Hand-over after a visit to a builder of conveying and packing machines.

Their service people still grease bearings by hand, and they miss some. They want an automatic grease pump, one per machine, that feeds the central lubrication line and its divider valves on a timer. Expect 4,000 a year. It should sell as a solid mid-priced unit.

What they need:
- Output of at least 3.5 cm³/min while running, with greases from NLGI 000 to 2. On small machines a fitter must be able to turn it down to 2.5 or less.
- 300 bar at the outlet, which is G1/4. They fit their own relief valve, and its G1/8 return pipe must lead back into the pump's grease store.
- A machine uses up to 50 cm³ a day. They will refill every four weeks, not more often, with a grease gun on a DIN 71412 nipple. The level must be visible, and the pump must stop before it runs dry.
- Running minutes and pause hours set at the unit itself.
- Some machines get a second line later. It must be possible to add it on site without opening the electrics.
- Mounting on an upright plate by two M8 bolts, side by side, 180 mm apart; older machines have 162 mm.
- Space: 360 mm high, 250 wide, 250 deep, not counting the customer's mains plug. Empty mass 4.5 kg at most, because one fitter holds it while starting the bolts.
- 100 to 240 V AC through a plug to EN 175301-803 form A.
- −20 to +60 °C. Machines are hosed down with hot high-pressure jets, so motor and electrics need IP69K.

The maker builds lubrication equipment. Tooling has to pay back at this volume, so one single-cavity tool for a part is the limit. Assembly is by hand at a bench.

# The design

**What the numbers ask for**

The line needs 300 bar. The customer's relief valve will open somewhat above that, so I size everything for 350 bar. Four weeks at 50 cm³ a day is 1.4 litres that must be usable, not just present. NLGI 2 grease does not level itself, so the store has to bring grease to the pump as well as hold it.

A few cubic centimetres a minute at this pressure calls for a piston in a close bore. I take a 6 mm piston on an 8 mm stroke. The first 2 mm close the inlet holes and the other 6 deliver: 28.4 mm² × 6 mm = 170 mm³ a turn, or 4.1 cm³/min at 24 rpm. The piston force is 28.4 mm² × 35 MPa = 1,000 N, and with a 4 mm throw the shaft needs 4 N m. An 8 mm piston would deliver the same in 3.4 mm, but it would push with 1,760 N. With the same 2 mm of closing travel it would also need 4.7 N m. The smaller piston is kinder to everything around it.

A worm gearmotor of 10 N m, 24 V and 48 W drives the shaft. I expect about 5 N m with friction. The other half must also turn the stirrer in cold NLGI 2, which is to be tested.

**350 bar in a plastic housing**

The housing has many ports, a bowl, a motor room and a panel. Die-cast aluminium would take the thrust easily, but it is twice as dense and needs a coat against wash water. I choose PA6-GF30, injection moulded with four side slides, and keep the pressure out of it. Bore, check valve and G1/4 outlet all sit in one steel element that screws into the housing. The wall is thinnest for its bore around the outlet thread, 13.2 mm inside 24 mm flats: √3 × 35 × 12² / (12² − 6.6²) = 87 MPa, while even S235 yields only at 235. The nylon sees no pressure, but it takes the 1,000 N thrust. Over some 14 mm of M22 × 1.5 thread that is about 1 MPa of shear.

The reaction goes through the shaft into the bowl's floor, 21 mm below the piston's axis. Two ring ribs and six spokes stiffen the floor. I estimate a tilt near 0.1°, still to be tested. Three M6 screws hold the motor. Each has a steel sleeve through the floor, so creep in the nylon cannot slacken the joint.

The cam carries a hardened ring on a lined bush, so the ring rolls on the piston's foot. A spring returns the piston. At its longest it still pushes with about 28 N, while a full vacuum on the piston takes only 3 N. Each 1.5 mm washer under the element's collar removes 1 cm³/min, and two are allowed.

The port axes pass the shaft at 5.5 mm. The ring therefore touches the foot 1.5 mm off the piston's axis at mid-stroke, where torque peaks, but 5.5 mm off at the end. Bending and thrust together then stress the piston to about 290 MPa, and the ends of its guide take about 170 N. The 1.5 mm radius at its root raises that to about 400 MPa, against a handbook fatigue limit of about 700 for steel this hard. Wear in the case-hardened bore needs a long test.

**Grease that will not flow by itself**

A spring-loaded follower plate would press the grease down. However, a moulded reservoir needs draft, and this one narrows by 2.7 mm on the radius. The plate's lip would have to follow that and still wipe clean. I use a stirrer instead. With the motor under the bowl, one shaft drives both cam and stirrer; a motor beside the reservoir would need a further gear stage.

The paddle is 3 mm laser-cut steel with a blade bent up 30° at its leading edge, which presses grease down. A nylon wiper runs 1.2 to 1.6 mm off the wall. Stiff grease left in that gap would hide the level, so a rubber strip 1 mm thick, glued to the wiper's leading face, presses 0.3 mm onto the wall. Left alone, the whole mass would turn with them, so a baffle stands still in the middle. Its rod sits in the paddle's hub and in a socket in the roof, and a prong rests on one of two roof fins. The vane is stepped to pass 2.5 mm above the level flap's pin.

The flap rides on the paddle. Grease folds it back, and in an empty reservoir its spring swings it out. That moves its magnet from a radius of 30 mm to 50 mm, where it passes over a reed sensor hidden in a hollow post, and the timer stops the pump.

The reservoir is clear copolyester with 3 mm walls, injection moulded. Four bayonet lugs lock it with a 45° twist, and an O-ring squeezed by 20% seals it. Between the top of the flap's blade and the full mark lie 95 mm of grease over 171 cm², about 1.6 litres. The reservoir alone, without the bowl, holds about 2 litres to the mark.

**Keeping the jet out of the electrics**

A bought encapsulated supply makes 24 V from the mains. The timer board stands behind the front panel with displays and four switches. Separate sealed push-buttons would mean four more holes to seal. I mould four springy tongues into the wall and cover keys, lamps and window with one unbroken polyester film. The bottom cover has a moulded gasket squeezed by 25% and ten screws with sealing washers. A lip seal closes the shaft's way into the bowl.

**Other pieces and assembly**

Hub, sleeve, pin, cam and element are turned. Paddle and vane are laser cut, and film and backing are die cut. Springs are coiled. Motor, supply, shaft seal, O-rings, the wiper's rubber strip, mains inlet and fasteners are bought.

Shaft seal, sensor and screw sleeves go into the base first. Gearmotor and supply go in from below, and the motor is screwed from the bowl. Then come cam and ring, board, inlet, window and overlay, and the cover. The element is built at the bench with its spring snapped on and screwed in as one unit. Caps, nipple and plugs follow, then stirrer and baffle. The reservoir comes last, and its funnel finds the rod.

**Against the brief**

- Output 3.5 cm³/min: 4.1 by calculation. Filling with cold NLGI 2 is to be tested.
- Turn-down to 2.5: met, 2.0 with two washers, which must still go on the parts list. The spring's least force then falls to about 22 N.
- 300 bar: the steel's strength and the piston's torque are met by calculation at 350; leakage past the piston and creep of the nylon floor are to be tested. The gearmotor's maker must confirm that its bearings take 1,000 N, 21 mm above its face. The motor has torque for well over 350 bar, so the relief valve is essential, set to 350 bar at most.
- Relief return: met, a G1/8 port on each side.
- Four weeks: met by volume, 1.6 litres against 1.4; how much stiff grease clings to the wall and the baffle is to be tested.
- Filling: met, by a DIN 71412 nipple at the front. Visible level: met by geometry, because the rubber strip wipes the wall from below the flap's blade up to the full mark, over 9.5 cm × 171 cm² = 1.6 litres. A wiper 20 mm shorter would wipe only 7.5 cm × 171 cm² = 1.3 litres, less than four weeks' grease, and the wall above it could stay smeared. The long wiper bends more in stiff grease; whether the strip then still wipes clean, and how hard it drags, is to be tested with cold NLGI 2.
- Stop before dry: to be tested with sticky grease. NLGI 000 may be too thin to fold the flap and so stop a full pump; then the flap needs a softer spring.
- Times set at the unit: four keys and two displays are provided for; the timer's circuit and software aren't in the model yet.
- Second line: met at the left port. Two opposed elements never deliver together, so the peak stays at 4 N m. The front port would overlap with either.
- Mounting: spacing met, with hole pairs at 180 and 162 mm. The holes still need steel sleeves, or creep can slacken the bolts.
- Space: met by the pump alone, 326 high, 225 wide, 224 deep, not counting the customer's relief valve. The brief leaves out only the mains plug, so the valve has 250 − 225 = 25 mm of width. Question to the buyer, before the base's mould is ordered: does it fit in that, or may it stand out further?
- Mass: met, 3.65 kg against 4.5.
- Mains and plug: met, by a 100 to 240 V supply of 90 W for the 48 W motor, and a form A inlet.
- −20 to +60 °C: to be tested.
- IP69K: to be tested. The film over the key slits is the weak spot. The reservoir is vented under a hood, so the rating can cover only the motor room.
- Mid-range price: not costed, nor is the payback of the eight moulds, one single-cavity tool for each moulded part. The base's mould, with four slides, is the largest risk.

design.py (build123d, millimetres) builds the pieces and their assembly, and ends with product, the parts list, where each made piece names the folder of its shop programs. Its other words: bodies: what moves as one, the first standing still; joins: how the copies of a body hold; joints: a tree, each at 0 in the pose drawn; after: joints that move first; holds_by: the pair that keeps a setting, or hand, or load; flexible: thin and springy; stops: copies that meet at the end of a range; followers: pushed along until they touch; springs: their two ends; order: each copy with the way it comes from, and how far; show: about six seconds of the product at work; stands: false if it is held, hung or bolted down; mounted: what a wall, door or bench holds; along: threaded on before the wire is fixed; limbs: a latch, tab or flap that bends as part of its piece; yearly: how many are made in a year; spec: the ratings, loads, sizes and flows of such a product; turn: leaves its place by turning; harnesses: wires and cables with their ends, holds and runs, cut to length. Part 1 of 2:

FILE: design.py
"""Electric grease pump, 2 litres, for AC mains, with timer: a cam drives one spring-returned piston under a stirred reservoir."""
from functools import cache
from math import acos, asin, degrees, radians, sin, tan

from build123d import *


# Base
WALL, DRAFT = 3, 1
SEAM_Z, EAVE_Z, SHOULDER_Z, WING_Z, RIM_Z = 10, 93, 134, 137, 160.5
PANEL_X, NOSE_X, FLANK_X, SIDE_X = 38.5, 81.5, 88.5, 101
PANEL_Y, NOSE_Y, BACK_Y, NOSE_R = -89, -84, 120, 38
EAR_X, EAR_Z, EAR_D = 44, 108, 8.5
MOUNT_D, MOUNT_HOLES = 9.3, [(90, 107), (81, 119)]
WING_POCKET = [(22, 66), (45, 111.4), (110, 112)]
LABELS = [(FLANK_X, -12, 50, 84), (SIDE_X, 68, 86, 76)]  # x, y, width, height
NECK_R, BOWL_R, SHELF_Z, WELL_R, WELL_Z, MOTOR_Z = 80, 76.5, 122.5, 34, 104, 100  # bowl
POSTS, POST_Z, POST_ROOF = [(0, 50), (0, 68)], 155, 1.5  # hollow posts, with the level sensor in the inner one
RIB_Z, RIB_T, RIB_RINGS = 88, 2.4, (14.5, 36)  # under the bowl
COVER_SCREWS = [(49, -73, -80), (74, 0, 0), (89, 27, -67), (91, 110, 90), (30, 110, 90)]  # x, y, way to the wall
COVER_FLANGE, COVER_STEP, COVER_SEAT = 4, 3.5, 6
GROOVE_FROM, GROOVE_TO, GROOVE_DEPTH, GASKET_W, GASKET_H, LIP_H = 1, 3.4, 2.4, 1.5, 3.2, 3  # inward from the seam's edge
COVER_SCREW_D, TAPPING_D, WASHER_T = 2.5, 2.9, 1

# Ports: three M22 x 1.5 for elements; G1/8 (ISO 1179-1) for the two returns and for filling
PORT_FACE, PORT_Z, PORT_OFFSET, PORT_BOSS, PORT_LENGTH = 88, 121, 5.5, 29, 28
PORT_D, PORT_PITCH, PORT_CORE, PORT_TAP, TROUGH_L = 22, 1.5, 20.5, 25, 63
GLAND_D, LAND_D, LAND_L, RELIEF_D, RELIEF_Z = 23, 22.8, 4, 19.7, -7  # the O-ring lies in the thread's relief and seals in a plain bore
CAP_D, CAP_H, CAP_SHANK, PLUG_SHANK, NIPPLE_SEAL = 29, 5, 16, 8, 1.5
G8_D, G8_PITCH, G8_CORE, G4_D, G4_PITCH, G4_CORE = 9.73, 0.907, 8.8, 13.16, 1.337, 11.8
SMALL_Z, SMALL_BOSS, SMALL_DEPTH, SMALL_TAP, RETURN_Y, FILL_X = 126.5, 18, 36, 12, -45, -32
PORTS = [Rot(Z=a) * Plane.YZ.offset(PORT_FACE).location * Pos(PORT_OFFSET, PORT_Z) for a in (0, -90, 180)]
RETURNS = [Pos(s * (PORT_FACE - 1), RETURN_Y, SMALL_Z) * Rot(Z=s * 90) * Rot(X=90) for s in (-1, 1)]
FILL = Pos(FILL_X, -PORT_FACE, SMALL_Z) * Rot(X=90)
# Place, thread, pitch, core, tapped depth, cored depth
TAPPED = [*[(place, PORT_D, PORT_PITCH, PORT_CORE, PORT_TAP, PORT_LENGTH) for place in PORTS],
          *[(place, G8_D, G8_PITCH, G8_CORE, SMALL_TAP, SMALL_DEPTH) for place in (*RETURNS, FILL)]]

# Reservoir and its four-lug bayonet
SKIRT_R, SKIRT_BORE, SKIRT_Z, LEDGE_Z, STEP_R, SEAL_R = 89.5, 87, 139, 153, 85.2, 82.4
JAR_R, JAR_TOP_R, EDGE_Z, ROOF_Z, STRAP_H = 78, 75.3, 320, 325, 1.2
LUG_Z, LUG_PLAY, LUG_FROM, LUG_TO, TWIST, ORING_Z = 146, 0.3, -38, 16, 45, 156.8
VENT_Z, HOOD_W, HOOD_Y, FULL_Z, SPRUE_D = 297, 49, 82, 280.5, 5

# Drive and power supply
SHAFT_D, SEAT_D, KEY_W, STUD_D, STUD_PITCH, STUD_CORE, STUD_Z = 15, 12, 4, 8, 1.25, 6.8, 142
CAM_D, CAM_PLAY, CAM_H, CAM_FLANGE_D, CAM_FLANGE_H, THROW = 25, 0.04, 16, 30, 2.5, 4
ROLLER_D, ROLLER_H, BUSH_D = 34, 10, 28
CIRCLIP_D, CIRCLIP_W, CIRCLIP_Z = 23.9, 1.3, CAM_FLANGE_H + ROLLER_H + 0.2  # groove DIN 471
CAM_Z, KEYWAY_TO = PORT_Z - ROLLER_H / 2 - CAM_FLANGE_H, SEAT_D / 2 + 1.8  # DIN 6885
SEAL_D, SEAL_H, SEAL_Z, SPIGOT_D = 26, 7, 103, 20  # DIN 3760
GEARBOX_R, GEARBOX_H, LEG_D, LEG_H, LEG_TAP, SHAFT_IN, SENSOR_L = 36, 55, 16, 25, 14, 40, 45
# Each motor screw nips the floor between a wide washer and a leg until it meets a pressed-in sleeve; an O-ring on the leg seals the hole
LIMITER_D, LIMITER_L, NIP, MOTOR_WASHER_D, MOTOR_WASHER_T, LEG_GLAND_D, LEG_GLAND_H = 8, 5, 0.1, 18, 1.6, 12, 1.15
PAD_Z = MOTOR_Z + LIMITER_L + NIP
EARTH_TAB, EARTH_TAB_L = (-GEARBOX_R, 0, -35), 7
MOTOR_ANGLE = 105
MOTOR_SCREWS = [Rot(Z=MOTOR_ANGLE + a) * Pos(25.4, 0) for a in (0, 120, 240)]
SUPPLY_SIZE, SUPPLY_LUG, SUPPLY_SCREWS = (86, 50, 30), 4, [(-38, 20), (38, -20)]

# Pump element, along its axis from the port's face
# It gives 4 cm3/min; each washer 23 x 28 x 1.5 put under its collar takes 1 cm3/min off, two at most; none is fitted
# The installer fits a relief valve for 351 bar or less to the outlet
BORE_D, BARREL_D, COLLAR_D, COLLAR_H, ELEMENT_AF, OUTLET_Z = 6.02, 13, 28, 3, 24, 16  # the bore is reamed, and honed after hardening
NOSE_Z, MOUTH_D, INLET_Z, INLET_D, SPRING_Z, THREAD_FROM = -59, 6.6, -33, 3, -25.5, -22
GRIP_D, GRIP_W, BEAD_D, BEAD_L = 15, 2, 15.5, 3.5  # each end coil of the return spring snaps over a bead, so the element is one unit
CHAMBER_D, CHAMBER_Z, VALVE_Z, VALVE_ANGLE, BALL_D, BALL_LIFT = 9, -22, -23.5, 60, 8, 1.5
OUTLET_FLOOR, OUTLET_TAP, RETAINER_TAP = -2, 15.5, 9
RETAINER_D, RETAINER_PITCH, RETAINER_THREAD, RETAINER_H, RETAINER_AF, SIDE_HOLE_D, STOP_D = 10, 1, 6, 9.5, 4, 2.5, 5
FLANGE_D, FLANGE_H, UNDERCUT_D, UNDERCUT_W = 11.5, 2, 8.6, 1.6
PISTON_D, PISTON_L, FOOT_D, FOOT_H, ROOT_R = BORE_D - 0.01, 41.5, 20, 2.5, 1.5
FOOT_Z = ROLLER_D / 2 - THROW - PORT_FACE
VALVE_SLOPE = tan(radians(VALVE_ANGLE / 2))
VALVE_APEX = VALVE_Z - BORE_D / 2 / VALVE_SLOPE
BALL_Z = VALVE_APEX + BALL_D / 2 / sin(radians(VALVE_ANGLE / 2))
CHECK_Z = BALL_Z + 2.65
RETURN_SPRING = dict(wire=1.6, outer=18, active_coils=7, free_length=60, fitted_length=SPRING_Z - FOOT_Z - FOOT_H)
CHECK_SPRING = dict(wire=0.5, outer=7, active_coils=4, free_length=9, fitted_length=OUTLET_FLOOR - RETAINER_H - CHECK_Z)

# Stirrer and low-level flap
PADDLE_ANGLE, PADDLE_Z, PADDLE_T, PADDLE_W, BEND_R = -21, 157, 3, 32, 3
BLADE_FROM, BLADE_TO, BLADE_Y, BLADE_L, BLADE_ANGLE = 22, 54, -8, 13, 30
TANG_X, TANG_W, TANG_L, WIPER_H = 64, 8, 20, 120
STRIP_W, STRIP_T, STRIP_L, STRIP_REACH = 8, 1, 118, (6.4, 4.35)  # the wiper's soft edge, up to the full mark; its reach at foot and top presses 0.3 onto the wall
WIPER_FOOT, PIN_D, PIN_Z = 9, 3, 14
HUB_Z, HUB_D, HUB_FOOT_D, JOURNAL_L = CAM_Z + CAM_H, 18, 20, 20
PIVOT_X, PIVOT_D, PIVOT_TAIL_D, FLAP_H, FLAP_PART_Z, FLAP_SWING = -37.5, 6, 4.9, 27, 11, 50
PEG_R, PEG_D, ARBOR_H, MAGNET, MAGNET_L, MAGNET_AT, MAGNET_Z = 13, 4, 5, 6, 10, (-6, -24), -1.8
COIL_R, COIL_WIRE, COIL_PITCH, COIL_TURNS, COIL_LEGS, COIL_TIP, COIL_BEND = 6, 0.6, 0.75, 5, (8, 12), 2, 1.2
COIL_ANGLE = -degrees(acos((COIL_R + (COIL_WIRE + PEG_D) / 2) / PEG_R))

# Baffle
ROD_D = 10  # stock bar
BAFFLE_ANGLE, SLEEVE_Z, SLEEVE_H, ROD_BORE, ROD_L, ROD_CHAMFER, ROD_POINT = 42, 165, 17, 10.1, 175, 1, 4
ROD_Z = SLEEVE_Z - JOURNAL_L + 1
PRONG_D, PRONG_X, PRONG_Z, PRONG_H, PRONG_BEND, PRONG_FROM, PRONG_POINT = 6, 43, 277, 41, 12, 2, 2
SOCKET_Z, FUNNEL_D, FIN_ANGLE, FIN_Z, FIN_T, FIN_L = 304, 16, -12, 308, 3, 20  # under the reservoir's roof
FIN_STOPS = [FIN_ANGLE - BAFFLE_ANGLE + turn + way * degrees(asin((PRONG_D + FIN_T) / 2 / PRONG_X)) for turn, way in ((0, 1), (180, -1))]
VANE_T, VANE = 2, [(0, 0), (21, 0), (21, 10), (51, 10), (51, 46), (0, 46)]

# Panel: x and z on the front
OVERLAY_W, OVERLAY_H, OVERLAY_R, OVERLAY_T, OVERLAY_Z = 73, 86, 6, 0.3, 59
DISPLAYS, PANE, LAMPS, LAMP_D = [(-20, 85), (1, 85)], (18, 14.5), [(27.5, 92), (27.5, 79.5)], 4
KEYS, KEY_Z, KEY_PITCH, KEY, FILM_T = 4, 31, 15.5, (11, 10.5), 0.15
KEY_SLIT, KEY_ARM, KEY_ARM_T, KEY_GAP, SWITCH_H, SWITCH_TRAVEL = 1, 18, 1, 0.3, 9.5, 0.25
WINDOW, WINDOW_T, WINDOW_Z = (62, 20), 1.2, 85.5  # under the overlay
BOARD, BOARD_T, FORK_DEPTH = (78, 80), 1.6, 2.5
BRACKET_X, BRACKET_W, BRACKET_L, BRACKET_T, BRACKET_REACH = 34.5, 6, 6.5, 0.8, 3.7
BRACKET_PINS, BRACKET_PIN_HOLE = [(s * 1.8, -5) for s in (-1, 1)], 1.2
BRACKETS = [(s * BRACKET_X, KEY_Z) for s in (-1, 1)]
SOCKET_W, SOCKET_H, SOCKET_SEAL, SOCKET_SCREWS, SOCKET_SEAT, BLADE_PITCH = 28, 9, 1.2, 20, 5, 18  # EN 175301-803 form A
TAG_R, TAG_Z = 4.4, -8  # tabs 2.8 x 0.8

FRONT = Pos(0, PANEL_Y, SEAM_Z) * Rot(X=90 - DRAFT) * Pos(0, -SEAM_Z, -OVERLAY_T)
TONGUES = [FRONT * Pos(0, KEY_Z, OVERLAY_T - WALL) * place for place in GridLocations(KEY_PITCH, 0, KEYS, 1)]
BOARD_Y = TONGUES[0].position.Y + KEY_GAP + SWITCH_H
BOARD_AT = Pos(0, BOARD_Y + BOARD_T) * Rot(X=90)
BOARD_SCREWS = [Pos(x, BOARD_Y + BOARD_T + BRACKET_REACH, z) * Rot(Z=90) for x, z in BRACKETS]
SOCKET_PAD = Plane((-100.5, 44, 72), (0, -1, 0), (-1, 0, 0)).location
SOCKET = SOCKET_PAD * Pos(Z=SOCKET_SEAL)
ELEMENT, MOTOR, SENSOR = PORTS[0], Pos(Z=MOTOR_Z), Pos(*POSTS[0], POST_Z - POST_ROOF)
CAM = Pos(-THROW, 0, CAM_Z) * Rot(Z=180)
SUPPLY = Pos(-38, 74, 86) * Rot(X=180)
TIE_MOUNTS = [MOTOR * Pos(-18, 0, -GEARBOX_H) * Rot(X=180), SUPPLY * Pos(-17, SUPPLY_SIZE[1] / 2, 14) * Rot(X=-90) * Rot(Z=90)]
PADDLE = Rot(Z=PADDLE_ANGLE) * Pos(Z=PADDLE_Z)
PIVOT = PADDLE * Pos(PIVOT_X, 0, PADDLE_T)
WIPER = Pos(TANG_X + BEND_R + PADDLE_T / 2, 0, PADDLE_T + BEND_R)
WIPER_PIN = Pos(Z=PIN_Z) * Rot(Y=90)
COIL = Rot(Z=COIL_ANGLE) * Pos(Z=COIL_WIRE)
BAFFLE = Rot(Z=BAFFLE_ANGLE)
COLUMNS = [Pos(s * x, y, SEAM_Z) * Rot(Z=90 + s * (a - 90)) for x, y, a in COVER_SCREWS for s in (-1, 1)]
UP, DOWN = (Align.CENTER, Align.CENTER, Align.MIN), (Align.CENTER, Align.CENTER, Align.MAX)
CUT, KEEP = Mode.SUBTRACT, Mode.INTERSECT


def at(place, x=0, y=0, z=0):
    return tuple((place * Pos(x, y, z)).position)


def turned(*outline):
    """A body of revolution from (radius, z) corners."""
    with BuildPart() as body:
        with BuildSketch(Plane.XZ):
            Polygon(*outline, align=None)
        revolve()
    return body.part


def ring(inner, outer, low, high):
    return turned((inner, low), (outer, low), (outer, high), (inner, high))


def drilled(d, depth):
    """A blind hole, upward from where the drill's point begins."""
    return turned((0, -0.3 * d), (d / 2, 0), (d / 2, depth), (0, depth))


def spring_seat(z, way):
    """The lead-in cone and bead before a spring's shoulder at z."""
    return [(GRIP_D / 2 - 0.3, z + way * BEAD_L), (BEAD_D / 2, z + way * (GRIP_W + 0.4)), (BEAD_D / 2, z)]


def both_sides(*half):
    return [*half, *[(-x, y) for x, y in reversed(half) if x]]


def lugs(inner, outer, low, high, start, end):
    """Four lengths of a ring, with their ends square to the sides of the base."""
    with BuildPart() as body:
        with BuildSketch(Plane.XY.offset(low)):
            with PolarLocations(0, 4):
                Polygon((start, -100), (end, -100), (end, -50), (start, -50), align=None)
            Circle(outer, mode=KEEP)
            Circle(inner, mode=CUT)
        extrude(amount=high - low)
    return body.part


@cache
def plans(inset):
    """Nose, panel, flanks and rear box of the base in plan, at the seam."""
    with BuildSketch() as nose:
        Polygon(*both_sides((NOSE_X, NOSE_Y), (NOSE_X, 0)), align=None)
        fillet(nose.vertices().group_by(Axis.Y)[0], NOSE_R)
        if inset:
            offset(amount=-inset)
    outlines = [nose.sketch]
    for half in ([(PANEL_X + 1, PANEL_Y), (PANEL_X + 19, -60)],
                 [(60, -58), (FLANK_X, -42), (FLANK_X, 34)],
                 [(70, 8), (SIDE_X, 21), (SIDE_X, BACK_Y)]):
        with BuildSketch() as plan:
            Polygon(*both_sides(*half), align=None)
            if inset:
                offset(amount=-inset)
        outlines.append(plan.sketch)
    return outlines


def footprint(inset):
    with BuildSketch() as plan:
        for outline in plans(inset):
            add(outline)
    return plan.sketch


def band(outer, inner):
    return footprint(outer) - footprint(inner)


def hull(inset):
    """The housing's outside, or with an inset its inside."""
    blocks = []
    for plan, edge in zip(plans(inset), (9, 5, 9, None)):
        with BuildPart() as block:
            extrude(Pos(Z=SEAM_Z) * plan, SHOULDER_Z - SEAM_Z - inset, taper=DRAFT)
            if edge:
                fillet(block.edges().group_by(Axis.Z)[-1], edge - inset)
            else:
                with BuildSketch(Plane.XZ):
                    with Locations((0, EAVE_Z - inset)):
                        Polygon(*both_sides((SIDE_X + 1, -EAVE_Z), (SIDE_X + 1, 0), (62, 10), (0, 12)), align=None)
                extrude(amount=-2 * BACK_Y, mode=KEEP)
        blocks.append(block.part)
    return turned((0, EAVE_Z), (NECK_R - inset, EAVE_Z), (NECK_R - 1.2 * inset, SHELF_Z), (0, SHELF_Z)) + blocks


def saddles(grow):
    """The shoulder dips to each side of a port boss, which keeps the wall even."""
    with BuildPart() as dips:
        for places, r, length in ((PORTS, PORT_BOSS / 2, PORT_LENGTH), ([*RETURNS, FILL], SMALL_BOSS / 2, SMALL_DEPTH)):
            with BuildSketch(*places):
                Polygon(*both_sides((r - 2.8 + grow, -0.5), (r + 5 + grow, 16)), align=None)
            extrude(amount=-length)
    return dips.part


def wing():
    """The right mounting wing: a back plate, a slanted web and a roof round an open pocket."""
    with BuildPart() as pocket:
        with BuildSketch():
            Polygon((22, 0), (110, 0), *reversed(WING_POCKET), align=None)
        extrude(amount=RIM_Z)
        split(bisect_by=Plane((SIDE_X, 0, WING_Z - WALL)).rotated((0, -0.6, 0)), keep=Keep.BOTTOM)
    with BuildPart() as body:
        with BuildSketch(Plane.XY.offset(EAVE_Z - 1)):
            with BuildLine():
                edge = ThreePointArc((86, 22), (96.5, 75), (100, WING_POCKET[-1][1]))
                Polyline(edge @ 1, (99.9, BACK_Y), (59, BACK_Y), (58, BACK_Y - 1), (45, BACK_Y - 1), (19, 68), (60, 22), edge @ 0)
            make_face()
        extrude(amount=RIM_Z - EAVE_Z)
        split(bisect_by=Plane((SIDE_X, 0, WING_Z)).rotated((0, 0.6, 0)), keep=Keep.BOTTOM)
        add(pocket.part, mode=CUT)
        with BuildSketch(Plane.XZ.offset(-BACK_Y)):  # cored from behind
            Polygon((47, 104), (62, 103.5), (97, 94.5), (97, WING_Z - WALL), (47, WING_Z - WALL), align=None)
            with Locations(*MOUNT_HOLES):
                Circle(9, mode=CUT)
        extrude(amount=5, mode=CUT)
        with Locations(Plane.XZ.offset(-BACK_Y)), Locations(*MOUNT_HOLES):
            Cylinder(MOUNT_D / 2, 20, mode=CUT)
    return body.part


@cache
def bowl_room():
    """The grease side of the base: a shelf, a trough from each port and a well round the cam"""
    with BuildPart() as room:
        add(turned((0, WELL_Z), (WELL_R, WELL_Z), (64, SHELF_Z), (BOWL_R - 0.5, SHELF_Z), (BOWL_R, RIM_Z), (0, RIM_Z)))
        with Locations(*PORTS):
            Cylinder(PORT_D / 2, TROUGH_L, align=DOWN)
            Cylinder(PORT_BOSS / 2, PORT_LENGTH, align=DOWN, mode=CUT)
        with Locations(Pos(Z=WELL_Z)):
            Cone(SEAL_D / 2 + WALL + 0.2, SEAL_D / 2 + WALL, SEAL_Z + SEAL_H - WELL_Z, align=UP, mode=CUT)
            with Locations(*MOTOR_SCREWS):
                Cylinder(MOTOR_WASHER_D / 2 + 0.5, PAD_Z - WELL_Z, align=UP, mode=CUT)
            with Locations(*POSTS):
                Cone(6.5, 5.2, POST_Z - WELL_Z, align=UP, mode=CUT)
    return room.part


@cache
def column():
    """A screw column on a web from the wall"""
    with BuildPart() as body:
        add(turned((0, 0), (2.5, 0), (3.1, 67), (3.7, SHOULDER_Z), (0, SHOULDER_Z)))
        with BuildSketch(Plane.XY.offset(SHOULDER_Z)):
            Rectangle(16, 3.6, align=(Align.MIN, Align.CENTER))
        extrude(amount=-SHOULDER_Z, taper=DRAFT / 2)
        with Locations((3.5, 0)):  # clears the cover's lip
            Box(16, 4, LIP_H + 1, align=(Align.MIN, Align.CENTER, Align.MIN), mode=CUT)
    return body.part


def board_forks():
    """The board goes up into two forks, and its brackets are screwed to their columns from below"""
    top = OVERLAY_Z + BOARD[1] / 2
    with BuildPart() as forks:
        with BuildSketch(Pos(0, BOARD_Y + BOARD_T / 2, top - FORK_DEPTH)), GridLocations(2 * BRACKET_X, 0, 2, 1):
            Rectangle(WALL, BOARD_T + 4.4)
        extrude(amount=SHOULDER_Z - top, taper=-DRAFT)
        with BuildSketch(Plane.YZ.location * Pos(BOARD_Y + BOARD_T / 2, top)):
            Polygon(*both_sides((BOARD_T / 2 + 0.7, -FORK_DEPTH), (BOARD_T / 2 + 0.1, 1 - FORK_DEPTH), (BOARD_T / 2 + 0.05, 0.5)), align=None)
        extrude(amount=BOARD[0], both=True, mode=CUT)
    return forks.part


def floor_ribs():
    """Two rings and six spokes lead the pumping force from the motor's legs into the bowl's cone"""
    foot, root = RIB_T / 2, RIB_T / 2 + 0.35
    with BuildPart() as ribs:
        for angle in range(30, 360, 60):
            with BuildSketch(Rot(Z=MOTOR_ANGLE + angle) * Plane.YZ.offset(RIB_RINGS[0]).location):
                Polygon(*both_sides((foot, RIB_Z), (root, SHELF_Z)), align=None)
            extrude(amount=BOWL_R)
        add(turned((0, RIB_Z), (44, RIB_Z), (BOWL_R, SHELF_Z), (0, SHELF_Z)), mode=KEEP)
        add([turned((r - foot, RIB_Z), (r + foot, RIB_Z), (r + root, SHELF_Z), (r - root, SHELF_Z)) for r in RIB_RINGS])
    return ribs.part


@cache
def motor_room():
    """The dry side of the base, with its screw columns and pads"""
    with BuildPart() as room:
        add(hull(WALL))
        add(turned((0, MOTOR_Z), (WELL_R + 1, MOTOR_Z), (65, SHELF_Z - 3.5), (NECK_R - 0.5, SHELF_Z - 3.5), (NECK_R, WING_Z), (0, WING_Z)), mode=CUT)
        with Locations(*PORTS):
            Cylinder(PORT_BOSS / 2, TROUGH_L, align=DOWN, mode=CUT)
        with Locations(*RETURNS, FILL):
            Cylinder(SMALL_BOSS / 2, SMALL_DEPTH + 12, align=DOWN, mode=CUT)
        add(saddles(WALL), mode=CUT)
        add([*[place * column() for place in COLUMNS + BOARD_SCREWS], board_forks(), floor_ribs()], mode=CUT)
        with BuildSketch(Plane.XY.offset(MOTOR_Z)):
            with Locations((SOCKET_PAD.position.X, SOCKET_PAD.position.Y)), GridLocations(0, SOCKET_SCREWS, 1, 2):
                Rectangle(20, 6)
        extrude(amount=-42, taper=DRAFT / 2, mode=CUT)
        with Locations(SUPPLY), Locations(*SUPPLY_SCREWS):
            Cone(3.3, 3, 20, align=DOWN, mode=CUT)
        with Locations(Pos(Z=MOTOR_Z)), Locations(*POSTS):
            Cone(3.65, 3.15, POST_Z - POST_ROOF - MOTOR_Z, align=UP)
    return room.part


def make_base(tapped=True):
    with BuildPart() as base:
        add(hull(0))
        add(saddles(0), mode=CUT)
        add([wing(), wing().mirror(Plane.YZ)])
        # Label fields on the flanks
        for x, y, width, height in LABELS:
            with Locations(*[Pos(s * x, y, SEAM_Z) * Rot(Y=-s * DRAFT) * Pos(Z=WALL) for s in (-1, 1)]):
                Box(0.6, width, height, align=UP, mode=CUT)
        # A low pad to each side of the panel
        with Locations(Pos(0, NOSE_Y + 0.5, OVERLAY_Z) * Rot(X=-DRAFT)), GridLocations(2 * EAR_X + 4, 0, 2, 1):
            Box(9, 2, 26, align=(Align.CENTER, Align.MIN, Align.CENTER))
        # Neck: a groove for the O-ring, and bayonet lugs with a stop and a detent each
        add([ring(0, NECK_R, SHELF_Z, RIM_Z), ring(0, SEAL_R - 0.3, ORING_Z - 4.4, RIM_Z)])
        chamfer(base.edges().sort_by(Axis.Z)[-1], 0.6)
        add(ring(NECK_R, SEAL_R, ORING_Z - 1.9, ORING_Z + 1.9), mode=CUT)
        add(lugs(BOWL_R, SKIRT_BORE - 0.3, LUG_Z, LUG_Z + 3.5, LUG_FROM - 3, LUG_TO + 4))
        add(lugs(BOWL_R, SKIRT_BORE - 0.3, LUG_Z - 5, LUG_Z, LUG_FROM - 3, LUG_FROM))
        with BuildSketch(Plane.XY.offset(LUG_Z)):
            with PolarLocations(0, 4), Locations((LUG_TO + 2, 0.4 - NECK_R)):
                SlotOverall(8.4, 3, rotation=90)
        extrude(amount=-5)
        # Port bosses, panel with its ears, pad of the power inlet
        with Locations(*PORTS):
            Cylinder(PORT_BOSS / 2, PORT_LENGTH, align=DOWN)
        with Locations(*RETURNS, FILL):
            Cylinder(SMALL_BOSS / 2, 30, align=DOWN)
        with BuildSketch(Plane.YZ.offset(EAR_X + 2.5), Plane.YZ.offset(-EAR_X - 2.5)), Locations((NOSE_Y + 6, EAR_Z + 8)):
            RectangleRounded(10, 26, 3)
        extrude(amount=5, both=True)
        with BuildSketch(Plane.XZ.offset(-PANEL_Y).location * Pos(0, EAR_Z)):
            with GridLocations(2 * EAR_X - 4, 0, 2, 1):
                SlotCenterToCenter(4, EAR_D)
            with GridLocations(2 * EAR_X, 0, 2, 1):
                Circle(1.6, mode=CUT)
        extrude(amount=-8)
        with Locations(SOCKET_PAD):
            Box(SOCKET_W + 6, SOCKET_W + 6, 2, align=DOWN)
        add([motor_room(), bowl_room()], mode=CUT)
        # Ports
        with Locations(*PORTS):
            add(turned((0, 0), (GLAND_D / 2 + 0.5, 0), (GLAND_D / 2, -1.2), (GLAND_D / 2, RELIEF_Z), (0, RELIEF_Z)), mode=CUT)
        for place, d, _, core, tap_depth, depth in TAPPED:
            with Locations(place):
                Hole(core / 2, depth)
                if tapped:
                    Hole(d / 2, tap_depth)
        # Seal seat, and screw holes for motor, cover, board and power supply
        with Locations(Pos(Z=SEAL_Z + SEAL_H)):
            CounterBoreHole(SPIGOT_D / 2, SEAL_D / 2, SEAL_H, 12)
        with Locations(MOTOR), Locations(*MOTOR_SCREWS):
            Hole(LIMITER_D / 2, 2 * LIMITER_L)
            Hole(LEG_GLAND_D / 2, LEG_GLAND_H)
        for d, mouths in ((COVER_SCREW_D, COLUMNS + BOARD_SCREWS), (TAPPING_D, [at(SUPPLY, x, y) for x, y in SUPPLY_SCREWS])):
            with Locations(*mouths):
                Cone(d / 2 - 0.15, d / 2 - 0.25, 11, align=UP, mode=CUT)
        # Power inlet
        with Locations(SOCKET_PAD):
            Box(13, 22, 10, mode=CUT)
            with GridLocations(SOCKET_SCREWS, SOCKET_SCREWS, 2, 2):
                Hole(TAPPING_D / 2 - 0.25, 8)
        # Panel: recesses for the overlay, for the window, and where the overlay gives over the keys
        for size, z, corner, depth in (((OVERLAY_W, OVERLAY_H), OVERLAY_Z, OVERLAY_R, -OVERLAY_T),
                                       (WINDOW, WINDOW_Z, 2, WINDOW_T), (WINDOW, KEY_Z, 2, WINDOW_T)):
            with BuildSketch(FRONT * Pos(0, z)):
                RectangleRounded(size[0] + 0.4, size[1] + 0.4, corner)
            extrude(amount=-depth, mode=CUT)
        with Locations(FRONT):
            with Locations(*DISPLAYS):
                Box(*PANE, 2 * WALL, mode=CUT)
            with Locations(*LAMPS):
                Hole(LAMP_D / 2, WALL)
        with Locations(*TONGUES):
            add(key_tongue(KEY_SLIT, WALL), mode=CUT)
            add(key_tongue(0, KEY_ARM_T))
    return base.part


def key_tongue(slit, thickness):
    """A key of the front wall on its springy arm, between the overlay and a switch, or with a slit its opening"""
    width, height = (size + 2 * (slit - KEY_SLIT) for size in KEY)
    with BuildPart() as tongue:
        with BuildSketch():
            RectangleRounded(width, height, 0.8 + slit)
        extrude(amount=WALL - FILM_T)
        Box(width, KEY_ARM, thickness, align=(Align.CENTER, Align.MIN, Align.MIN))
    return tongue.part


def make_cover():
    with BuildPart() as cover:
        for plan in plans(0):
            extrude(Pos(Z=SEAM_Z - COVER_FLANGE) * plan, COVER_FLANGE, taper=DRAFT)
        for plan in plans(COVER_STEP):
            extrude(Pos(Z=SEAM_Z) * plan, -SEAM_Z, taper=DRAFT)
        # A lip inside the base's wall, and a groove for the gasket under it
        for plan in plans(GROOVE_TO):
            extrude(Pos(Z=SEAM_Z) * plan, LIP_H, taper=10)
        for plan in plans(COVER_STEP + 2.2):
            extrude(Pos(Z=SEAM_Z + LIP_H) * plan, WALL - SEAM_Z - LIP_H, taper=DRAFT, mode=CUT)
        extrude(Pos(Z=SEAM_Z) * band(GROOVE_FROM, GROOVE_TO), -GROOVE_DEPTH, mode=CUT)
        # Ribs, and sunk screw seats that meet the columns
        for count, size, way in ((3, (2, 196), (30, 0)), (3, (166, 2), (0, 45))):
            with BuildSketch(Pos(0, 18, WALL)):
                with GridLocations(*way, count if way[0] else 1, count if way[1] else 1):
                    Rectangle(*size)
            extrude(amount=6, taper=DRAFT)
        with Locations(Pos(Z=-SEAM_Z)), Locations(*COLUMNS):
            Cone(6, 5.8, SEAM_Z, align=UP)
            Cone(3.8, 3.6, COVER_SEAT, align=UP, mode=CUT)
            Hole(1.55, SEAM_Z)
    return cover.part


def make_gasket():
    side = (GROOVE_TO - GROOVE_FROM - GASKET_W) / 2
    with BuildPart() as gasket:
        extrude(band(GROOVE_FROM + side, GROOVE_TO - side), GASKET_H)
    return gasket.part


def jar(grow, low):
    """The reservoir's tapered wall and domed roof, grown outward."""
    with BuildPart() as body:
        with BuildSketch(Plane.XZ) as half:
            with BuildLine():
                side = Polyline((0, ROOF_Z + grow), (0, low), (JAR_R + grow, low), (JAR_TOP_R + grow, EDGE_Z + grow))
                TangentArc(side @ 0, side @ 1, tangent=(1, 0))
            make_face()
            fillet(half.vertices().sort_by(Axis.Y)[-2], 10 + grow)
        revolve()
    return body.part.rotate(Axis.Z, 45)


def jar_room():
    skirt = turned((0, SKIRT_Z), (SKIRT_BORE + 0.2, SKIRT_Z), (SKIRT_BORE, LEDGE_Z - 2.5), (SEAL_R + 0.8, LEDGE_Z - 2.5),
                   (SEAL_R + 0.05, LEDGE_Z), (SEAL_R - 0.05, RIM_Z), (0, RIM_Z))
    return skirt + jar(-WALL, RIM_Z)


def lug_windows():
    return lugs(STEP_R + 0.1, SKIRT_BORE + 0.3, LUG_Z - LUG_PLAY, LEDGE_Z + 1, LUG_FROM, LUG_TO)


def make_reservoir():
    with BuildPart() as strap:
        with BuildSketch(Plane.YZ):
            Polygon(*both_sides((15, RIM_Z), (11.5, ROOF_Z + 5)), align=None)
        extrude(amount=SKIRT_R, both=True)
        with BuildSketch(Plane.XY.offset(EDGE_Z)):
            RegularPolygon(39, 6)
        extrude(amount=10)
        add(jar(STRAP_H, RIM_Z + 1), mode=KEEP)
        with Locations(Pos(Z=ROOF_Z)):
            Cone(7, 11, 4, mode=CUT)
            Cylinder(SPRUE_D / 2, 2 * STRAP_H)
    with BuildPart() as full_mark:
        with Locations((0, JAR_R, FULL_Z)):
            Box(HOOD_W, 20, 1)
        add(jar(0.4, RIM_Z), mode=KEEP)
    # A funnel finds the baffle's rod; the prong goes in at any angle, and the grease carries it round to one of two fins
    with BuildPart() as socket:
        add(turned((ROD_D / 2 + 0.15, ROOF_Z), (ROD_D / 2 + 0.3, SOCKET_Z + 5), (FUNNEL_D / 2, SOCKET_Z),
                   (FUNNEL_D / 2 + 0.7, SOCKET_Z), (FUNNEL_D / 2 + 1, ROOF_Z)))
        with BuildSketch(*[Rot(Z=FIN_ANGLE) * Plane.YZ.offset(s * PRONG_X).location for s in (-1, 1)]):
            Polygon(*both_sides((0.3, FIN_Z), (FIN_T / 2 - 0.05, FIN_Z + 3), (FIN_T / 2 + 0.1, ROOF_Z)), align=None)
        extrude(amount=FIN_L / 2, both=True)
        add(turned((0, SOCKET_Z), (PRONG_X + FIN_L / 2 - 2, SOCKET_Z), (PRONG_X + FIN_L / 2, ROOF_Z), (0, ROOF_Z)), mode=KEEP)
        add(turned((FUNNEL_D, SOCKET_Z), (PRONG_X - FIN_L / 2 + 2, SOCKET_Z), (PRONG_X - FIN_L / 2, ROOF_Z), (FUNNEL_D, ROOF_Z)), mode=CUT)
        add(jar(-1, RIM_Z), mode=KEEP)
    with BuildPart() as reservoir:
        with BuildSketch(Plane.XZ) as skirt:
            Polygon((0, SKIRT_Z), (SKIRT_R + 0.2, SKIRT_Z), (SKIRT_R, LEDGE_Z), (STEP_R, LEDGE_Z), (STEP_R - 0.2, RIM_Z + 2.5),
                    (JAR_R + 1, RIM_Z + 3.5), (JAR_R - 1, RIM_Z + 10), (0, RIM_Z + 10), align=None)
            for corner, radius in (((SKIRT_R, LEDGE_Z), 1.5), ((STEP_R, RIM_Z + 2.5), 3), ((JAR_R + 1, RIM_Z + 3.5), 3)):
                fillet(skirt.vertices().sort_by_distance(corner)[0], radius)
        revolve()
        add([jar(0, RIM_Z), strap.part, full_mark.part])
        # Vent hood: a roof, two cheeks, two ribs and two louvres, the lower one notched to drain
        with BuildSketch(Plane.XZ.offset(-HOOD_Y).location * Pos(0, VENT_Z)):
            for x, z, size in ((0, 7, (HOOD_W, 2)), (0, -6, (HOOD_W, 2)), (HOOD_W / 2 - 1, -3, (2, 22)), (9.5, 0, (2, 14)), (14.5, -13, (20, 2))):
                with Locations((x, z), (-x, z)):
                    Rectangle(*size)
        extrude(amount=12)
        add(jar_room(), mode=CUT)
        with Locations(Pos(0, JAR_TOP_R, VENT_Z) * Rot(X=90)):
            Hole(2.5, 5)
        add([socket.part, lugs(STEP_R + 0.1, SKIRT_BORE + 1, SKIRT_Z + 1.5, LUG_Z - LUG_PLAY, LUG_FROM, LUG_TO)])
        add(lug_windows(), mode=CUT)
    return reservoir.part


def make_cap():
    with BuildPart() as cap:
        Cone(CAP_D / 2, CAP_D / 2 - 0.2, CAP_H, align=UP)
        fillet(cap.edges().sort_by(Axis.Z)[-1], 2.5)
        Cylinder(LAND_D / 2, LAND_L, align=DOWN)
        Cylinder(PORT_D / 2, CAP_SHANK, align=DOWN)
        chamfer(cap.edges().sort_by(Axis.Z)[0], 1)
        add(ring(RELIEF_D / 2, CAP_D, RELIEF_Z, -LAND_L), mode=CUT)
        with Locations(Pos(Z=-CAP_SHANK)):
            Cone(7.8, 7.4, CAP_SHANK + CAP_H - WALL, align=UP, mode=CUT)
    return cap.part


CAM_GROOVES = (CAM_FLANGE_H, CIRCLIP_Z)  # the grinding relief and the circlip's groove


def make_cam():
    with BuildPart() as cam:
        Cylinder((CAM_D - CAM_PLAY) / 2, CAM_H, align=UP)
        Cylinder(CAM_FLANGE_D / 2, CAM_FLANGE_H, align=UP)
        chamfer([cam.edges().sort_by(Axis.Z)[end] for end in (0, -1)], 0.5)
        add([ring(CIRCLIP_D / 2, CAM_D, z, z + CIRCLIP_W) for z in CAM_GROOVES], mode=CUT)
        with Locations((-THROW, 0)):
            Hole(SEAT_D / 2)
            Box(KEYWAY_TO, KEY_W, CAM_H, align=(Align.MIN, Align.CENTER, Align.MIN), mode=CUT)
    return cam.part


def make_roller():
    """A ring that turns on the cam on a lined bush, and so rolls over the piston's foot"""
    with BuildPart() as roller:
        Cylinder(ROLLER_D / 2, ROLLER_H, align=UP)
        chamfer(roller.edges().filter_by(GeomType.CIRCLE), 0.5)
        Hole(BUSH_D / 2)
    return roller.part


ELEMENT_OUTLINE = [(BARREL_D / 2 - 1, NOSE_Z), (BARREL_D / 2, NOSE_Z + 1), (BARREL_D / 2, SPRING_Z - BEAD_L), *spring_seat(SPRING_Z, -1),
                   (RELIEF_D / 2, SPRING_Z), (RELIEF_D / 2, THREAD_FROM), (PORT_D / 2, THREAD_FROM + 1.2), (PORT_D / 2, -LAND_L),
                   (LAND_D / 2, -LAND_L), (LAND_D / 2, 0), (COLLAR_D / 2, 0)]
ELEMENT_HEAD = [(COLLAR_D / 2, OUTLET_Z - 1), (ELEMENT_AF / 2 - 0.2, OUTLET_Z)]
VALVE_SEAT = [((z - VALVE_APEX) * VALVE_SLOPE, z) for z in (VALVE_Z, CHAMBER_Z)]


def make_element_body():
    with BuildPart() as body:
        add(turned((MOUTH_D / 2, NOSE_Z), *ELEMENT_OUTLINE, *ELEMENT_HEAD, (CHAMBER_D / 2, OUTLET_Z), (CHAMBER_D / 2, CHAMBER_Z),
                   *reversed(VALVE_SEAT), (BORE_D / 2, NOSE_Z + (MOUTH_D - BORE_D) / 2)))
        add([ring(RELIEF_D / 2, COLLAR_D, RELIEF_Z, -LAND_L), ring(GRIP_D / 2, COLLAR_D, SPRING_Z - GRIP_W, SPRING_Z)], mode=CUT)
        with BuildSketch(Plane.XY.offset(COLLAR_H)):
            Circle(COLLAR_D)
            RegularPolygon(ELEMENT_AF / 2, 6, major_radius=False, rotation=30, mode=CUT)
        extrude(amount=OUTLET_Z, mode=CUT)
        with Locations(Pos(Z=OUTLET_Z)):
            Hole(G4_D / 2, OUTLET_TAP)  # outlet G1/4, ISO 1179-1
            Hole(G4_CORE / 2, OUTLET_Z - OUTLET_FLOOR)
            Hole(RETAINER_D / 2, OUTLET_Z - OUTLET_FLOOR + RETAINER_TAP)  # M10 x 1
        with Locations(Pos(Z=INLET_Z) * Rot(X=90)):
            Hole(INLET_D / 2)
    return body.part


def piston_outline(stock=0):
    r = PISTON_D / 2 + stock
    return [(r - 0.2, PISTON_L), (r, PISTON_L - 0.2), (r, FOOT_H + BEAD_L), *spring_seat(FOOT_H, 1),
            (FOOT_D / 2 - 0.8, FOOT_H), (FOOT_D / 2, FOOT_H - 0.8), (FOOT_D / 2, -stock)]


def make_piston():  # paired with its barrel to 0.01 of play
    with BuildPart() as piston:
        add(turned((0, PISTON_L), *piston_outline(), (0, 0)))
        fillet(piston.edges().filter_by(GeomType.CIRCLE).sort_by_distance((0, 0, FOOT_H + BEAD_L))[0], ROOT_R)
        add(ring(GRIP_D / 2, FOOT_D, FOOT_H, FOOT_H + GRIP_W), mode=CUT)
    return piston.part


STOP_H, SIDE_HOLE_Z = OUTLET_FLOOR - BALL_Z - BALL_D / 2 - BALL_LIFT, (RETAINER_THREAD + RETAINER_H) / 2
RETAINER_OUTLINE = [(STOP_D / 2 - 0.5, STOP_H), (STOP_D / 2, STOP_H - 0.5), (STOP_D / 2, RETAINER_H),
                    *[(CHECK_SPRING["outer"] / 2, z) for z in (RETAINER_H, RETAINER_THREAD)],
                    (RETAINER_D / 2 - 0.7, RETAINER_THREAD), (RETAINER_D / 2, RETAINER_THREAD - 0.7), (RETAINER_D / 2, 0), (FLANGE_D / 2, 0)]


def make_retainer():
    """A hollow screw, locked by its flange: its nose stops the ball, and grease passes outside the spring into its side holes"""
    with BuildPart() as retainer:
        add(turned((0, STOP_H), *RETAINER_OUTLINE, (FLANGE_D / 2, -FLANGE_H), (RETAINER_AF / 2, -FLANGE_H),
                   (RETAINER_AF / 2, RETAINER_H - 0.3 * RETAINER_AF), (0, RETAINER_H)))
        add(ring(UNDERCUT_D / 2, FLANGE_D, 0, UNDERCUT_W), mode=CUT)
        with BuildSketch():
            RegularPolygon(RETAINER_AF / 2, 6, major_radius=False)
        extrude(amount=FLANGE_H, both=True, mode=CUT)
        with Locations(Pos(Z=SIDE_HOLE_Z) * Rot(X=90)):
            Hole(SIDE_HOLE_D / 2)
    return retainer.part


def coil(wire, outer, fitted_length, **_):
    return ring(outer / 2 - wire, outer / 2, 0, fitted_length)


def make_return_spring():
    return coil(**RETURN_SPRING)


def make_check_spring():
    return coil(**CHECK_SPRING)


HUB_H = SLEEVE_Z - HUB_Z
HUB_OUTLINE = [(HUB_D / 2 - 0.5, HUB_H), (HUB_D / 2, HUB_H - 0.5), (HUB_D / 2, PADDLE_Z - HUB_Z), (HUB_FOOT_D / 2, PADDLE_Z - HUB_Z), (HUB_FOOT_D / 2, 0)]


def make_hub():
    with BuildPart() as hub:
        add(turned((0, HUB_H), *HUB_OUTLINE, (0, 0)))
        with Locations(Pos(Z=HUB_H - JOURNAL_L)):  # the bearing of the baffle's rod
            add(drilled(ROD_BORE, JOURNAL_L), mode=CUT)
        Hole(STUD_D / 2)  # M8 left hand, which running tightens
    return hub.part


def paddle_plate():
    """The level part of the paddle, with the flap's stop slot, the hole for its spring, and a bay that keeps the steel off its magnet."""
    with BuildSketch() as plate:
        with Locations((PIVOT_X / 2, 0)):
            SlotCenterToCenter(-PIVOT_X, PADDLE_W)
        Polygon((0, -TANG_W / 2), (BLADE_FROM, -TANG_W / 2), (BLADE_FROM, BLADE_Y), (BLADE_TO, BLADE_Y), (BLADE_TO, -TANG_W / 2),
                (TANG_X, -TANG_W / 2), (TANG_X, TANG_W / 2), (TANG_X - 4, TANG_W / 2), (0, PADDLE_W / 2 - 1), align=None)
        Circle(HUB_D / 2 + 0.1, mode=CUT)
        with Locations((PIVOT_X, 0)):
            Circle(PIVOT_TAIL_D / 2 + 0.15, mode=CUT)
            SlotArc(Edge.make_circle(PEG_R, start_angle=2, end_angle=FLAP_SWING - 2), PEG_D + 0.9, mode=CUT)
            with Locations(Rot(Z=FLAP_SWING) * Pos(*MAGNET_AT)):
                Circle(11, mode=CUT)
            with Locations(Rot(Z=COIL_ANGLE) * Pos(COIL_R + COIL_WIRE / 2 - 1.5, -COIL_LEGS[0] - COIL_BEND)):
                Circle(1.5, mode=CUT)
    return plate.sketch


def make_paddle():
    with BuildPart() as paddle:
        extrude(paddle_plate(), PADDLE_T)
        # The wiper's tang, and the blade whose raised leading edge presses grease down
        for root, width, angle, length in ((Plane((TANG_X, 0, 0), (0, 1, 0), (1, 0, 0)), TANG_W, 90, TANG_L),
                                           (Plane(((BLADE_FROM + BLADE_TO) / 2, BLADE_Y, 0), (1, 0, 0), (0, -1, 0)), BLADE_TO - BLADE_FROM, BLADE_ANGLE, BLADE_L)):
            hinge = Axis(root.origin + (0, 0, PADDLE_T + BEND_R), -root.x_dir)
            with BuildSketch(root) as section:
                Rectangle(width, PADDLE_T, align=(Align.CENTER, Align.MIN))
            revolve(axis=hinge, revolution_arc=angle)
            extrude(section.sketch.rotate(hinge, angle), length)
        with Locations(WIPER * WIPER_PIN):
            Hole(PIN_D / 2, PADDLE_T)
    return paddle.part


WIPER_FACE = -TANG_W / 2 - WALL


def make_wiper(drilled=True):
    with BuildPart() as wiper:
        face = Plane((0, WIPER_FACE, 0), (-1, 0, 0), (0, 1, 0))
        with BuildSketch(face) as blade:
            Polygon((-4.5, 0), (5.5, 0), (7.5, WIPER_H), (-2.5, WIPER_H), align=None)  # its tip stays 1.5 off the wall, and the rubber strip closes the gap
            fillet(blade.vertices().group_by(Axis.Y)[-1], 2)
        extrude(amount=WALL, taper=DRAFT)
        # Socket and rib on the trailing side
        with BuildSketch(face):
            Rectangle(WIPER_FOOT, TANG_L + WALL, align=(Align.CENTER, Align.MIN))
        extrude(amount=-2 * WIPER_FACE, taper=DRAFT)
        with BuildSketch(face.location * Pos(0, TANG_L)):
            Rectangle(2.4, WIPER_H - TANG_L - 4, align=(Align.CENTER, Align.MIN))
        extrude(amount=8, taper=DRAFT)
        Box(PADDLE_T + 0.2, TANG_W + 0.3, TANG_L + 0.5, align=UP, mode=CUT)
        if drilled:
            with Locations(WIPER_PIN):
                Hole(PIN_D / 2)
    return wiper.part


CLIP_Z, CLIP_GROOVE_D, CLIP_GROOVE_W, PIVOT_H = FLAP_H + 0.3, 4, 0.8, FLAP_H + 2.5
PIVOT_OUTLINE = [(PIVOT_TAIL_D / 2 - 0.3, -PADDLE_T), (PIVOT_TAIL_D / 2, 0.3 - PADDLE_T), (PIVOT_TAIL_D / 2, 0), (PIVOT_D / 2, 0), (PIVOT_D / 2, PIVOT_H)]


def make_flap_pin():
    with BuildPart() as pin:
        add(turned((0, -PADDLE_T), *PIVOT_OUTLINE, (0, PIVOT_H)))
        add(ring(CLIP_GROOVE_D / 2, PIVOT_D, CLIP_Z, CLIP_Z + CLIP_GROOVE_W), mode=CUT)  # DIN 6799
    return pin.part


def make_flap():
    """Grease folds the blade back; in an empty reservoir it swings out, and its magnet passes over the level sensor."""
    with BuildPart() as flap:
        for start, end, width, low, high in (((0, 0), (0, 0), 13, ARBOR_H, FLAP_H),  # hub
                                             ((0, 0), (-33.5, 0), WALL, FLAP_PART_Z, 25),  # blade
                                             ((0, 0), (17, 0), PEG_D + 0.4, ARBOR_H, 16),  # tail
                                             ((0, 0), MAGNET_AT, WALL, ARBOR_H, 16),  # magnet's arm and cup
                                             (MAGNET_AT, MAGNET_AT, 10, -PADDLE_T, FLAP_PART_Z)):
            with BuildSketch(Plane.XY.offset(FLAP_PART_Z), mode=Mode.PRIVATE) as limb:
                if start == end:
                    with Locations(start):
                        Circle(width / 2)
                else:
                    SlotCenterPoint(Vector(end) / 2, end, width)
            for z in {low, high} - {FLAP_PART_Z}:
                extrude(limb.sketch, z - FLAP_PART_Z, taper=DRAFT)
        Cone(4.8, 5, ARBOR_H, align=UP)  # arbor of the spring
        with Locations((PEG_R, 0, ARBOR_H)):
            Cylinder(PEG_D / 2, 7.5, align=DOWN)
        add(turned((0, 0), (3.25, 0), (3.15, FLAP_PART_Z), (3.3, FLAP_H), (0, FLAP_H)), mode=CUT)
        with Locations((*MAGNET_AT, MAGNET_Z)):
            Cone(MAGNET / 2 + 0.1, MAGNET / 2 + 0.3, 20, align=UP, mode=CUT)
    return flap.part


def make_flap_spring():
    with BuildPart() as spring:
        with BuildLine() as path:
            turns = Helix(COIL_PITCH, COIL_PITCH * COIL_TURNS, COIL_R)
            knee = turns @ 0 - (0, COIL_LEGS[0] + COIL_BEND, 0)
            tip = knee - (0, 0, COIL_TIP + COIL_BEND)
            FilletPolyline(tip, knee, turns @ 0, radius=COIL_BEND)
            Line(turns @ 1, turns @ 1 + (0, COIL_LEGS[1], 0))
        with BuildSketch(Plane(tip)):
            Circle(COIL_WIRE / 2)
        sweep(path=path.wire())
    return spring.part


def make_sleeve():
    with BuildPart() as sleeve:
        Cylinder(HUB_D / 2, SLEEVE_H, align=DOWN)
        chamfer(sleeve.edges().sort_by(Axis.Z)[-1], 0.5)
        Hole(ROD_BORE / 2)
    return sleeve.part


PRONG_HOLE_D, PRONG_HOLE_X = PRONG_D + 0.1, PRONG_FROM + 1.2


def make_rod():
    with BuildPart() as rod:
        Cylinder(ROD_D / 2, ROD_L, align=UP)
        for end, size in ((0, ROD_CHAMFER), (-1, ROD_POINT)):
            chamfer(rod.edges().sort_by(Axis.Z)[end], size)
        with Locations(Pos(PRONG_HOLE_X, 0, PRONG_Z - ROD_Z) * Rot(Y=90)):  # locates the prong for welding
            add(drilled(PRONG_HOLE_D, ROD_D), mode=CUT)
    return rod.part


def make_prong():
    with BuildPart() as prong:
        with BuildLine(Plane.XZ):
            FilletPolyline((PRONG_FROM, 0), (PRONG_X, 0), (PRONG_X, PRONG_H), radius=PRONG_BEND)
        with BuildSketch(Plane.YZ.offset(PRONG_FROM)):
            Circle(PRONG_D / 2)
        sweep()
        chamfer(prong.faces().filter_by(GeomType.PLANE).edges(), PRONG_POINT)
    return prong.part


def make_vane():
    with BuildPart() as vane:
        with BuildSketch() as flat:
            Polygon(*VANE, align=None)
            fillet(flat.vertices().filter_by(lambda v: v.X > 0), 1)
        extrude(amount=VANE_T)
    return vane.part


def make_overlay():
    """One unbroken film over panes, lamps and keys."""
    with BuildPart() as overlay:
        with BuildSketch(Pos(0, OVERLAY_Z)):
            RectangleRounded(OVERLAY_W, OVERLAY_H, OVERLAY_R)
        extrude(amount=FILM_T)
    return overlay.part

def make_backing():
    """The overlay's adhesive carrier, cut away at panes, lamps and keys."""
    with BuildPart() as backing:
        with BuildSketch():
            with Locations((0, OVERLAY_Z)):
                RectangleRounded(OVERLAY_W, OVERLAY_H, OVERLAY_R)
            with Locations(*DISPLAYS):
                RectangleRounded(*PANE, 1, mode=CUT)  # a web of 3 between the panes
            with Locations(*LAMPS):
                Circle(LAMP_D / 2, mode=CUT)
            with Locations((0, KEY_Z)), GridLocations(KEY_PITCH, 0, KEYS, 1):
                RectangleRounded(*KEY, 1.8, mode=CUT)
        extrude(amount=OVERLAY_T - FILM_T)
    return backing.part


def make_window():
    with BuildPart() as window:
        with BuildSketch(Pos(0, WINDOW_Z, -WINDOW_T)):
            RectangleRounded(*WINDOW, 2)
        extrude(amount=WINDOW_T, taper=DRAFT)
        with BuildSketch():
            with Locations(*DISPLAYS):
                RectangleRounded(PANE[0] - 0.4, PANE[1] - 0.4, 1)
            with Locations(*LAMPS):
                Circle(LAMP_D / 2 - 0.2)
        extrude(amount=OVERLAY_T - FILM_T, taper=DRAFT)
        with Locations(*LAMPS):
            Cone(1.4, 1.55, 9, align=DOWN)  # light pipes
    return window.part


def make_board():
    with BuildPart() as board:
        with Locations((0, OVERLAY_Z)):
            Box(*BOARD, BOARD_T, align=UP)
        with Locations(*BRACKETS), Locations(*BRACKET_PINS):
            Hole(BRACKET_PIN_HOLE / 2)
    return board.part


# Bought parts
def make_gearmotor():
    with BuildPart() as motor:
        add(turned((0, -GEARBOX_H), (GEARBOX_R, -GEARBOX_H), (GEARBOX_R, -LEG_H), (12, -LEG_H), (12, 0), (0, 0)))
        Cylinder(SPIGOT_D / 2 - 0.05, 2.5, align=UP)
        with Locations(Pos(GEARBOX_R, 40, -42) * Rot(X=90)):
            Cylinder(13, 70, align=UP)
            Cylinder(26, 60, align=DOWN)
        with Locations(*MOTOR_SCREWS):
            Cylinder(LEG_D / 2, LEG_H, align=DOWN)
            Hole(3, LEG_TAP)
        with Locations(EARTH_TAB):
            Box(2 * EARTH_TAB_L, 4.8, 0.8)  # IEC 61210
        Hole(SHAFT_D / 2 + 0.02, SHAFT_IN)
    return motor.part


def make_supply():
    with BuildPart() as supply:
        Box(*SUPPLY_SIZE, align=UP)
        with Locations(Pos(Z=SUPPLY_LUG)), Locations(*SUPPLY_SCREWS):
            Box(12, 12, SUPPLY_SIZE[2], align=UP, mode=CUT)
            Hole(1.7)
    return supply.part


def make_key():  # DIN 6885 A
    with BuildPart() as key:
        with BuildSketch(Plane.YZ.offset(2.5 - SEAT_D / 2)):
            SlotOverall(12, KEY_W - 0.03, rotation=90)
        extrude(amount=-KEY_W)
    return key.part


def make_motor_shaft():
    with BuildPart() as shaft:
        with Locations(Pos(Z=-SHAFT_IN)):
            for d, top in ((SHAFT_D, CAM_Z), (SEAT_D - 0.03, HUB_Z - 0.5), (STUD_D, STUD_Z)):
                Cylinder(d / 2, top - MOTOR_Z + SHAFT_IN, align=UP)
        add(Pos(Z=PORT_Z - MOTOR_Z) * make_key(), mode=CUT)
    return shaft.part


def make_shaft_seal():
    return turned((SHAFT_D / 2 + 1, 0), (SEAL_D / 2 + 0.1, 0), (SEAL_D / 2 + 0.1, SEAL_H), (SEAL_D / 2 - 1.5, SEAL_H), (SEAL_D / 2 - 1.5, 2),
                  (SHAFT_D / 2 + 2, 2), (SHAFT_D / 2 + 1.5, 6), (SHAFT_D / 2 - 0.25, 6), (SHAFT_D / 2 - 0.25, 4.5))


def make_screw(d, length, head_d, head_h, key=0):
    """A button-head socket screw, or without a key size a pan-head tapping screw."""
    with BuildPart() as screw:
        Cylinder(head_d / 2, head_h, align=UP)
        fillet(screw.edges().sort_by(Axis.Z)[-1], head_h * (0.8 if key else 0.5))
        Cylinder(d / 2, length, align=DOWN)
        with BuildSketch(Plane.XY.offset(head_h)):
            if key:
                RegularPolygon(key / 2, 6, major_radius=False)
            else:
                Rectangle(d, 0.7)
                Rectangle(0.7, d)
        extrude(amount=-head_h / 2, mode=CUT)
    return screw.part


def hex_fitting(shank, neck):
    """Shank, neck and hexagon of a G1/8 plug or nipple."""
    with BuildPart() as fitting:
        with BuildSketch():
            RegularPolygon(7, 6, major_radius=False)
        extrude(amount=6)
        add(turned((0, 0), (6.5, 0), (6.5, neck), (9, neck + 1), (9, 4.8), (6.8, 6), (0, 6)), mode=KEEP)
        Cylinder(G8_D / 2, shank, align=DOWN)
    return fitting.part


def make_plug():
    return hex_fitting(PLUG_SHANK, 1.8) + ring(0, 7.8, 0, 1.2)


def make_nipple():
    with BuildPart() as nipple:
        add(hex_fitting(PLUG_SHANK + NIPPLE_SEAL, 0.5))
        add(turned((0, 6), (3.5, 6), (2.5, 8), (2.5, 9), (3.25, 10.5), (3.25, 11.5), (2, 14), (1, 14), (1, 13.4), (0, 13.9)))  # head DIN 71412
        Cylinder(2.5, PLUG_SHANK + NIPPLE_SEAL, align=DOWN, mode=CUT)
    return nipple.part


def make_inlet_contacts():
    with BuildPart() as contacts:
        with PolarLocations(BLADE_PITCH / 2, 3, 0, 270):
            with Locations((0, 0, 2)):
                Box(0.8, 6.3, SOCKET_H + 8.5, align=UP)
                Box(5, 2.8, 0.8, align=(Align.MAX, Align.CENTER, Align.MIN))
            with Locations((TAG_R - BLADE_PITCH / 2, 0, TAG_Z)):
                Box(0.8, 2.8, 2 - TAG_Z, align=UP)
            with Locations(Pos(Z=SOCKET_H + 6) * Rot(Y=90)):
                Cylinder(0.6, 1, mode=CUT)
        chamfer(contacts.edges().group_by(Axis.Z)[-1].group_by(SortBy.LENGTH)[0], 1)
        add(ring(1.5, 2.75, 2, SOCKET_H))
    return contacts.part


def inlet_plate(width, height):
    with BuildPart() as plate:
        with BuildSketch():
            RectangleRounded(width, width, 3)
            with GridLocations(SOCKET_SCREWS, SOCKET_SCREWS, 2, 2):
                Circle(1.6, mode=CUT)
        extrude(amount=height)
    return plate.part
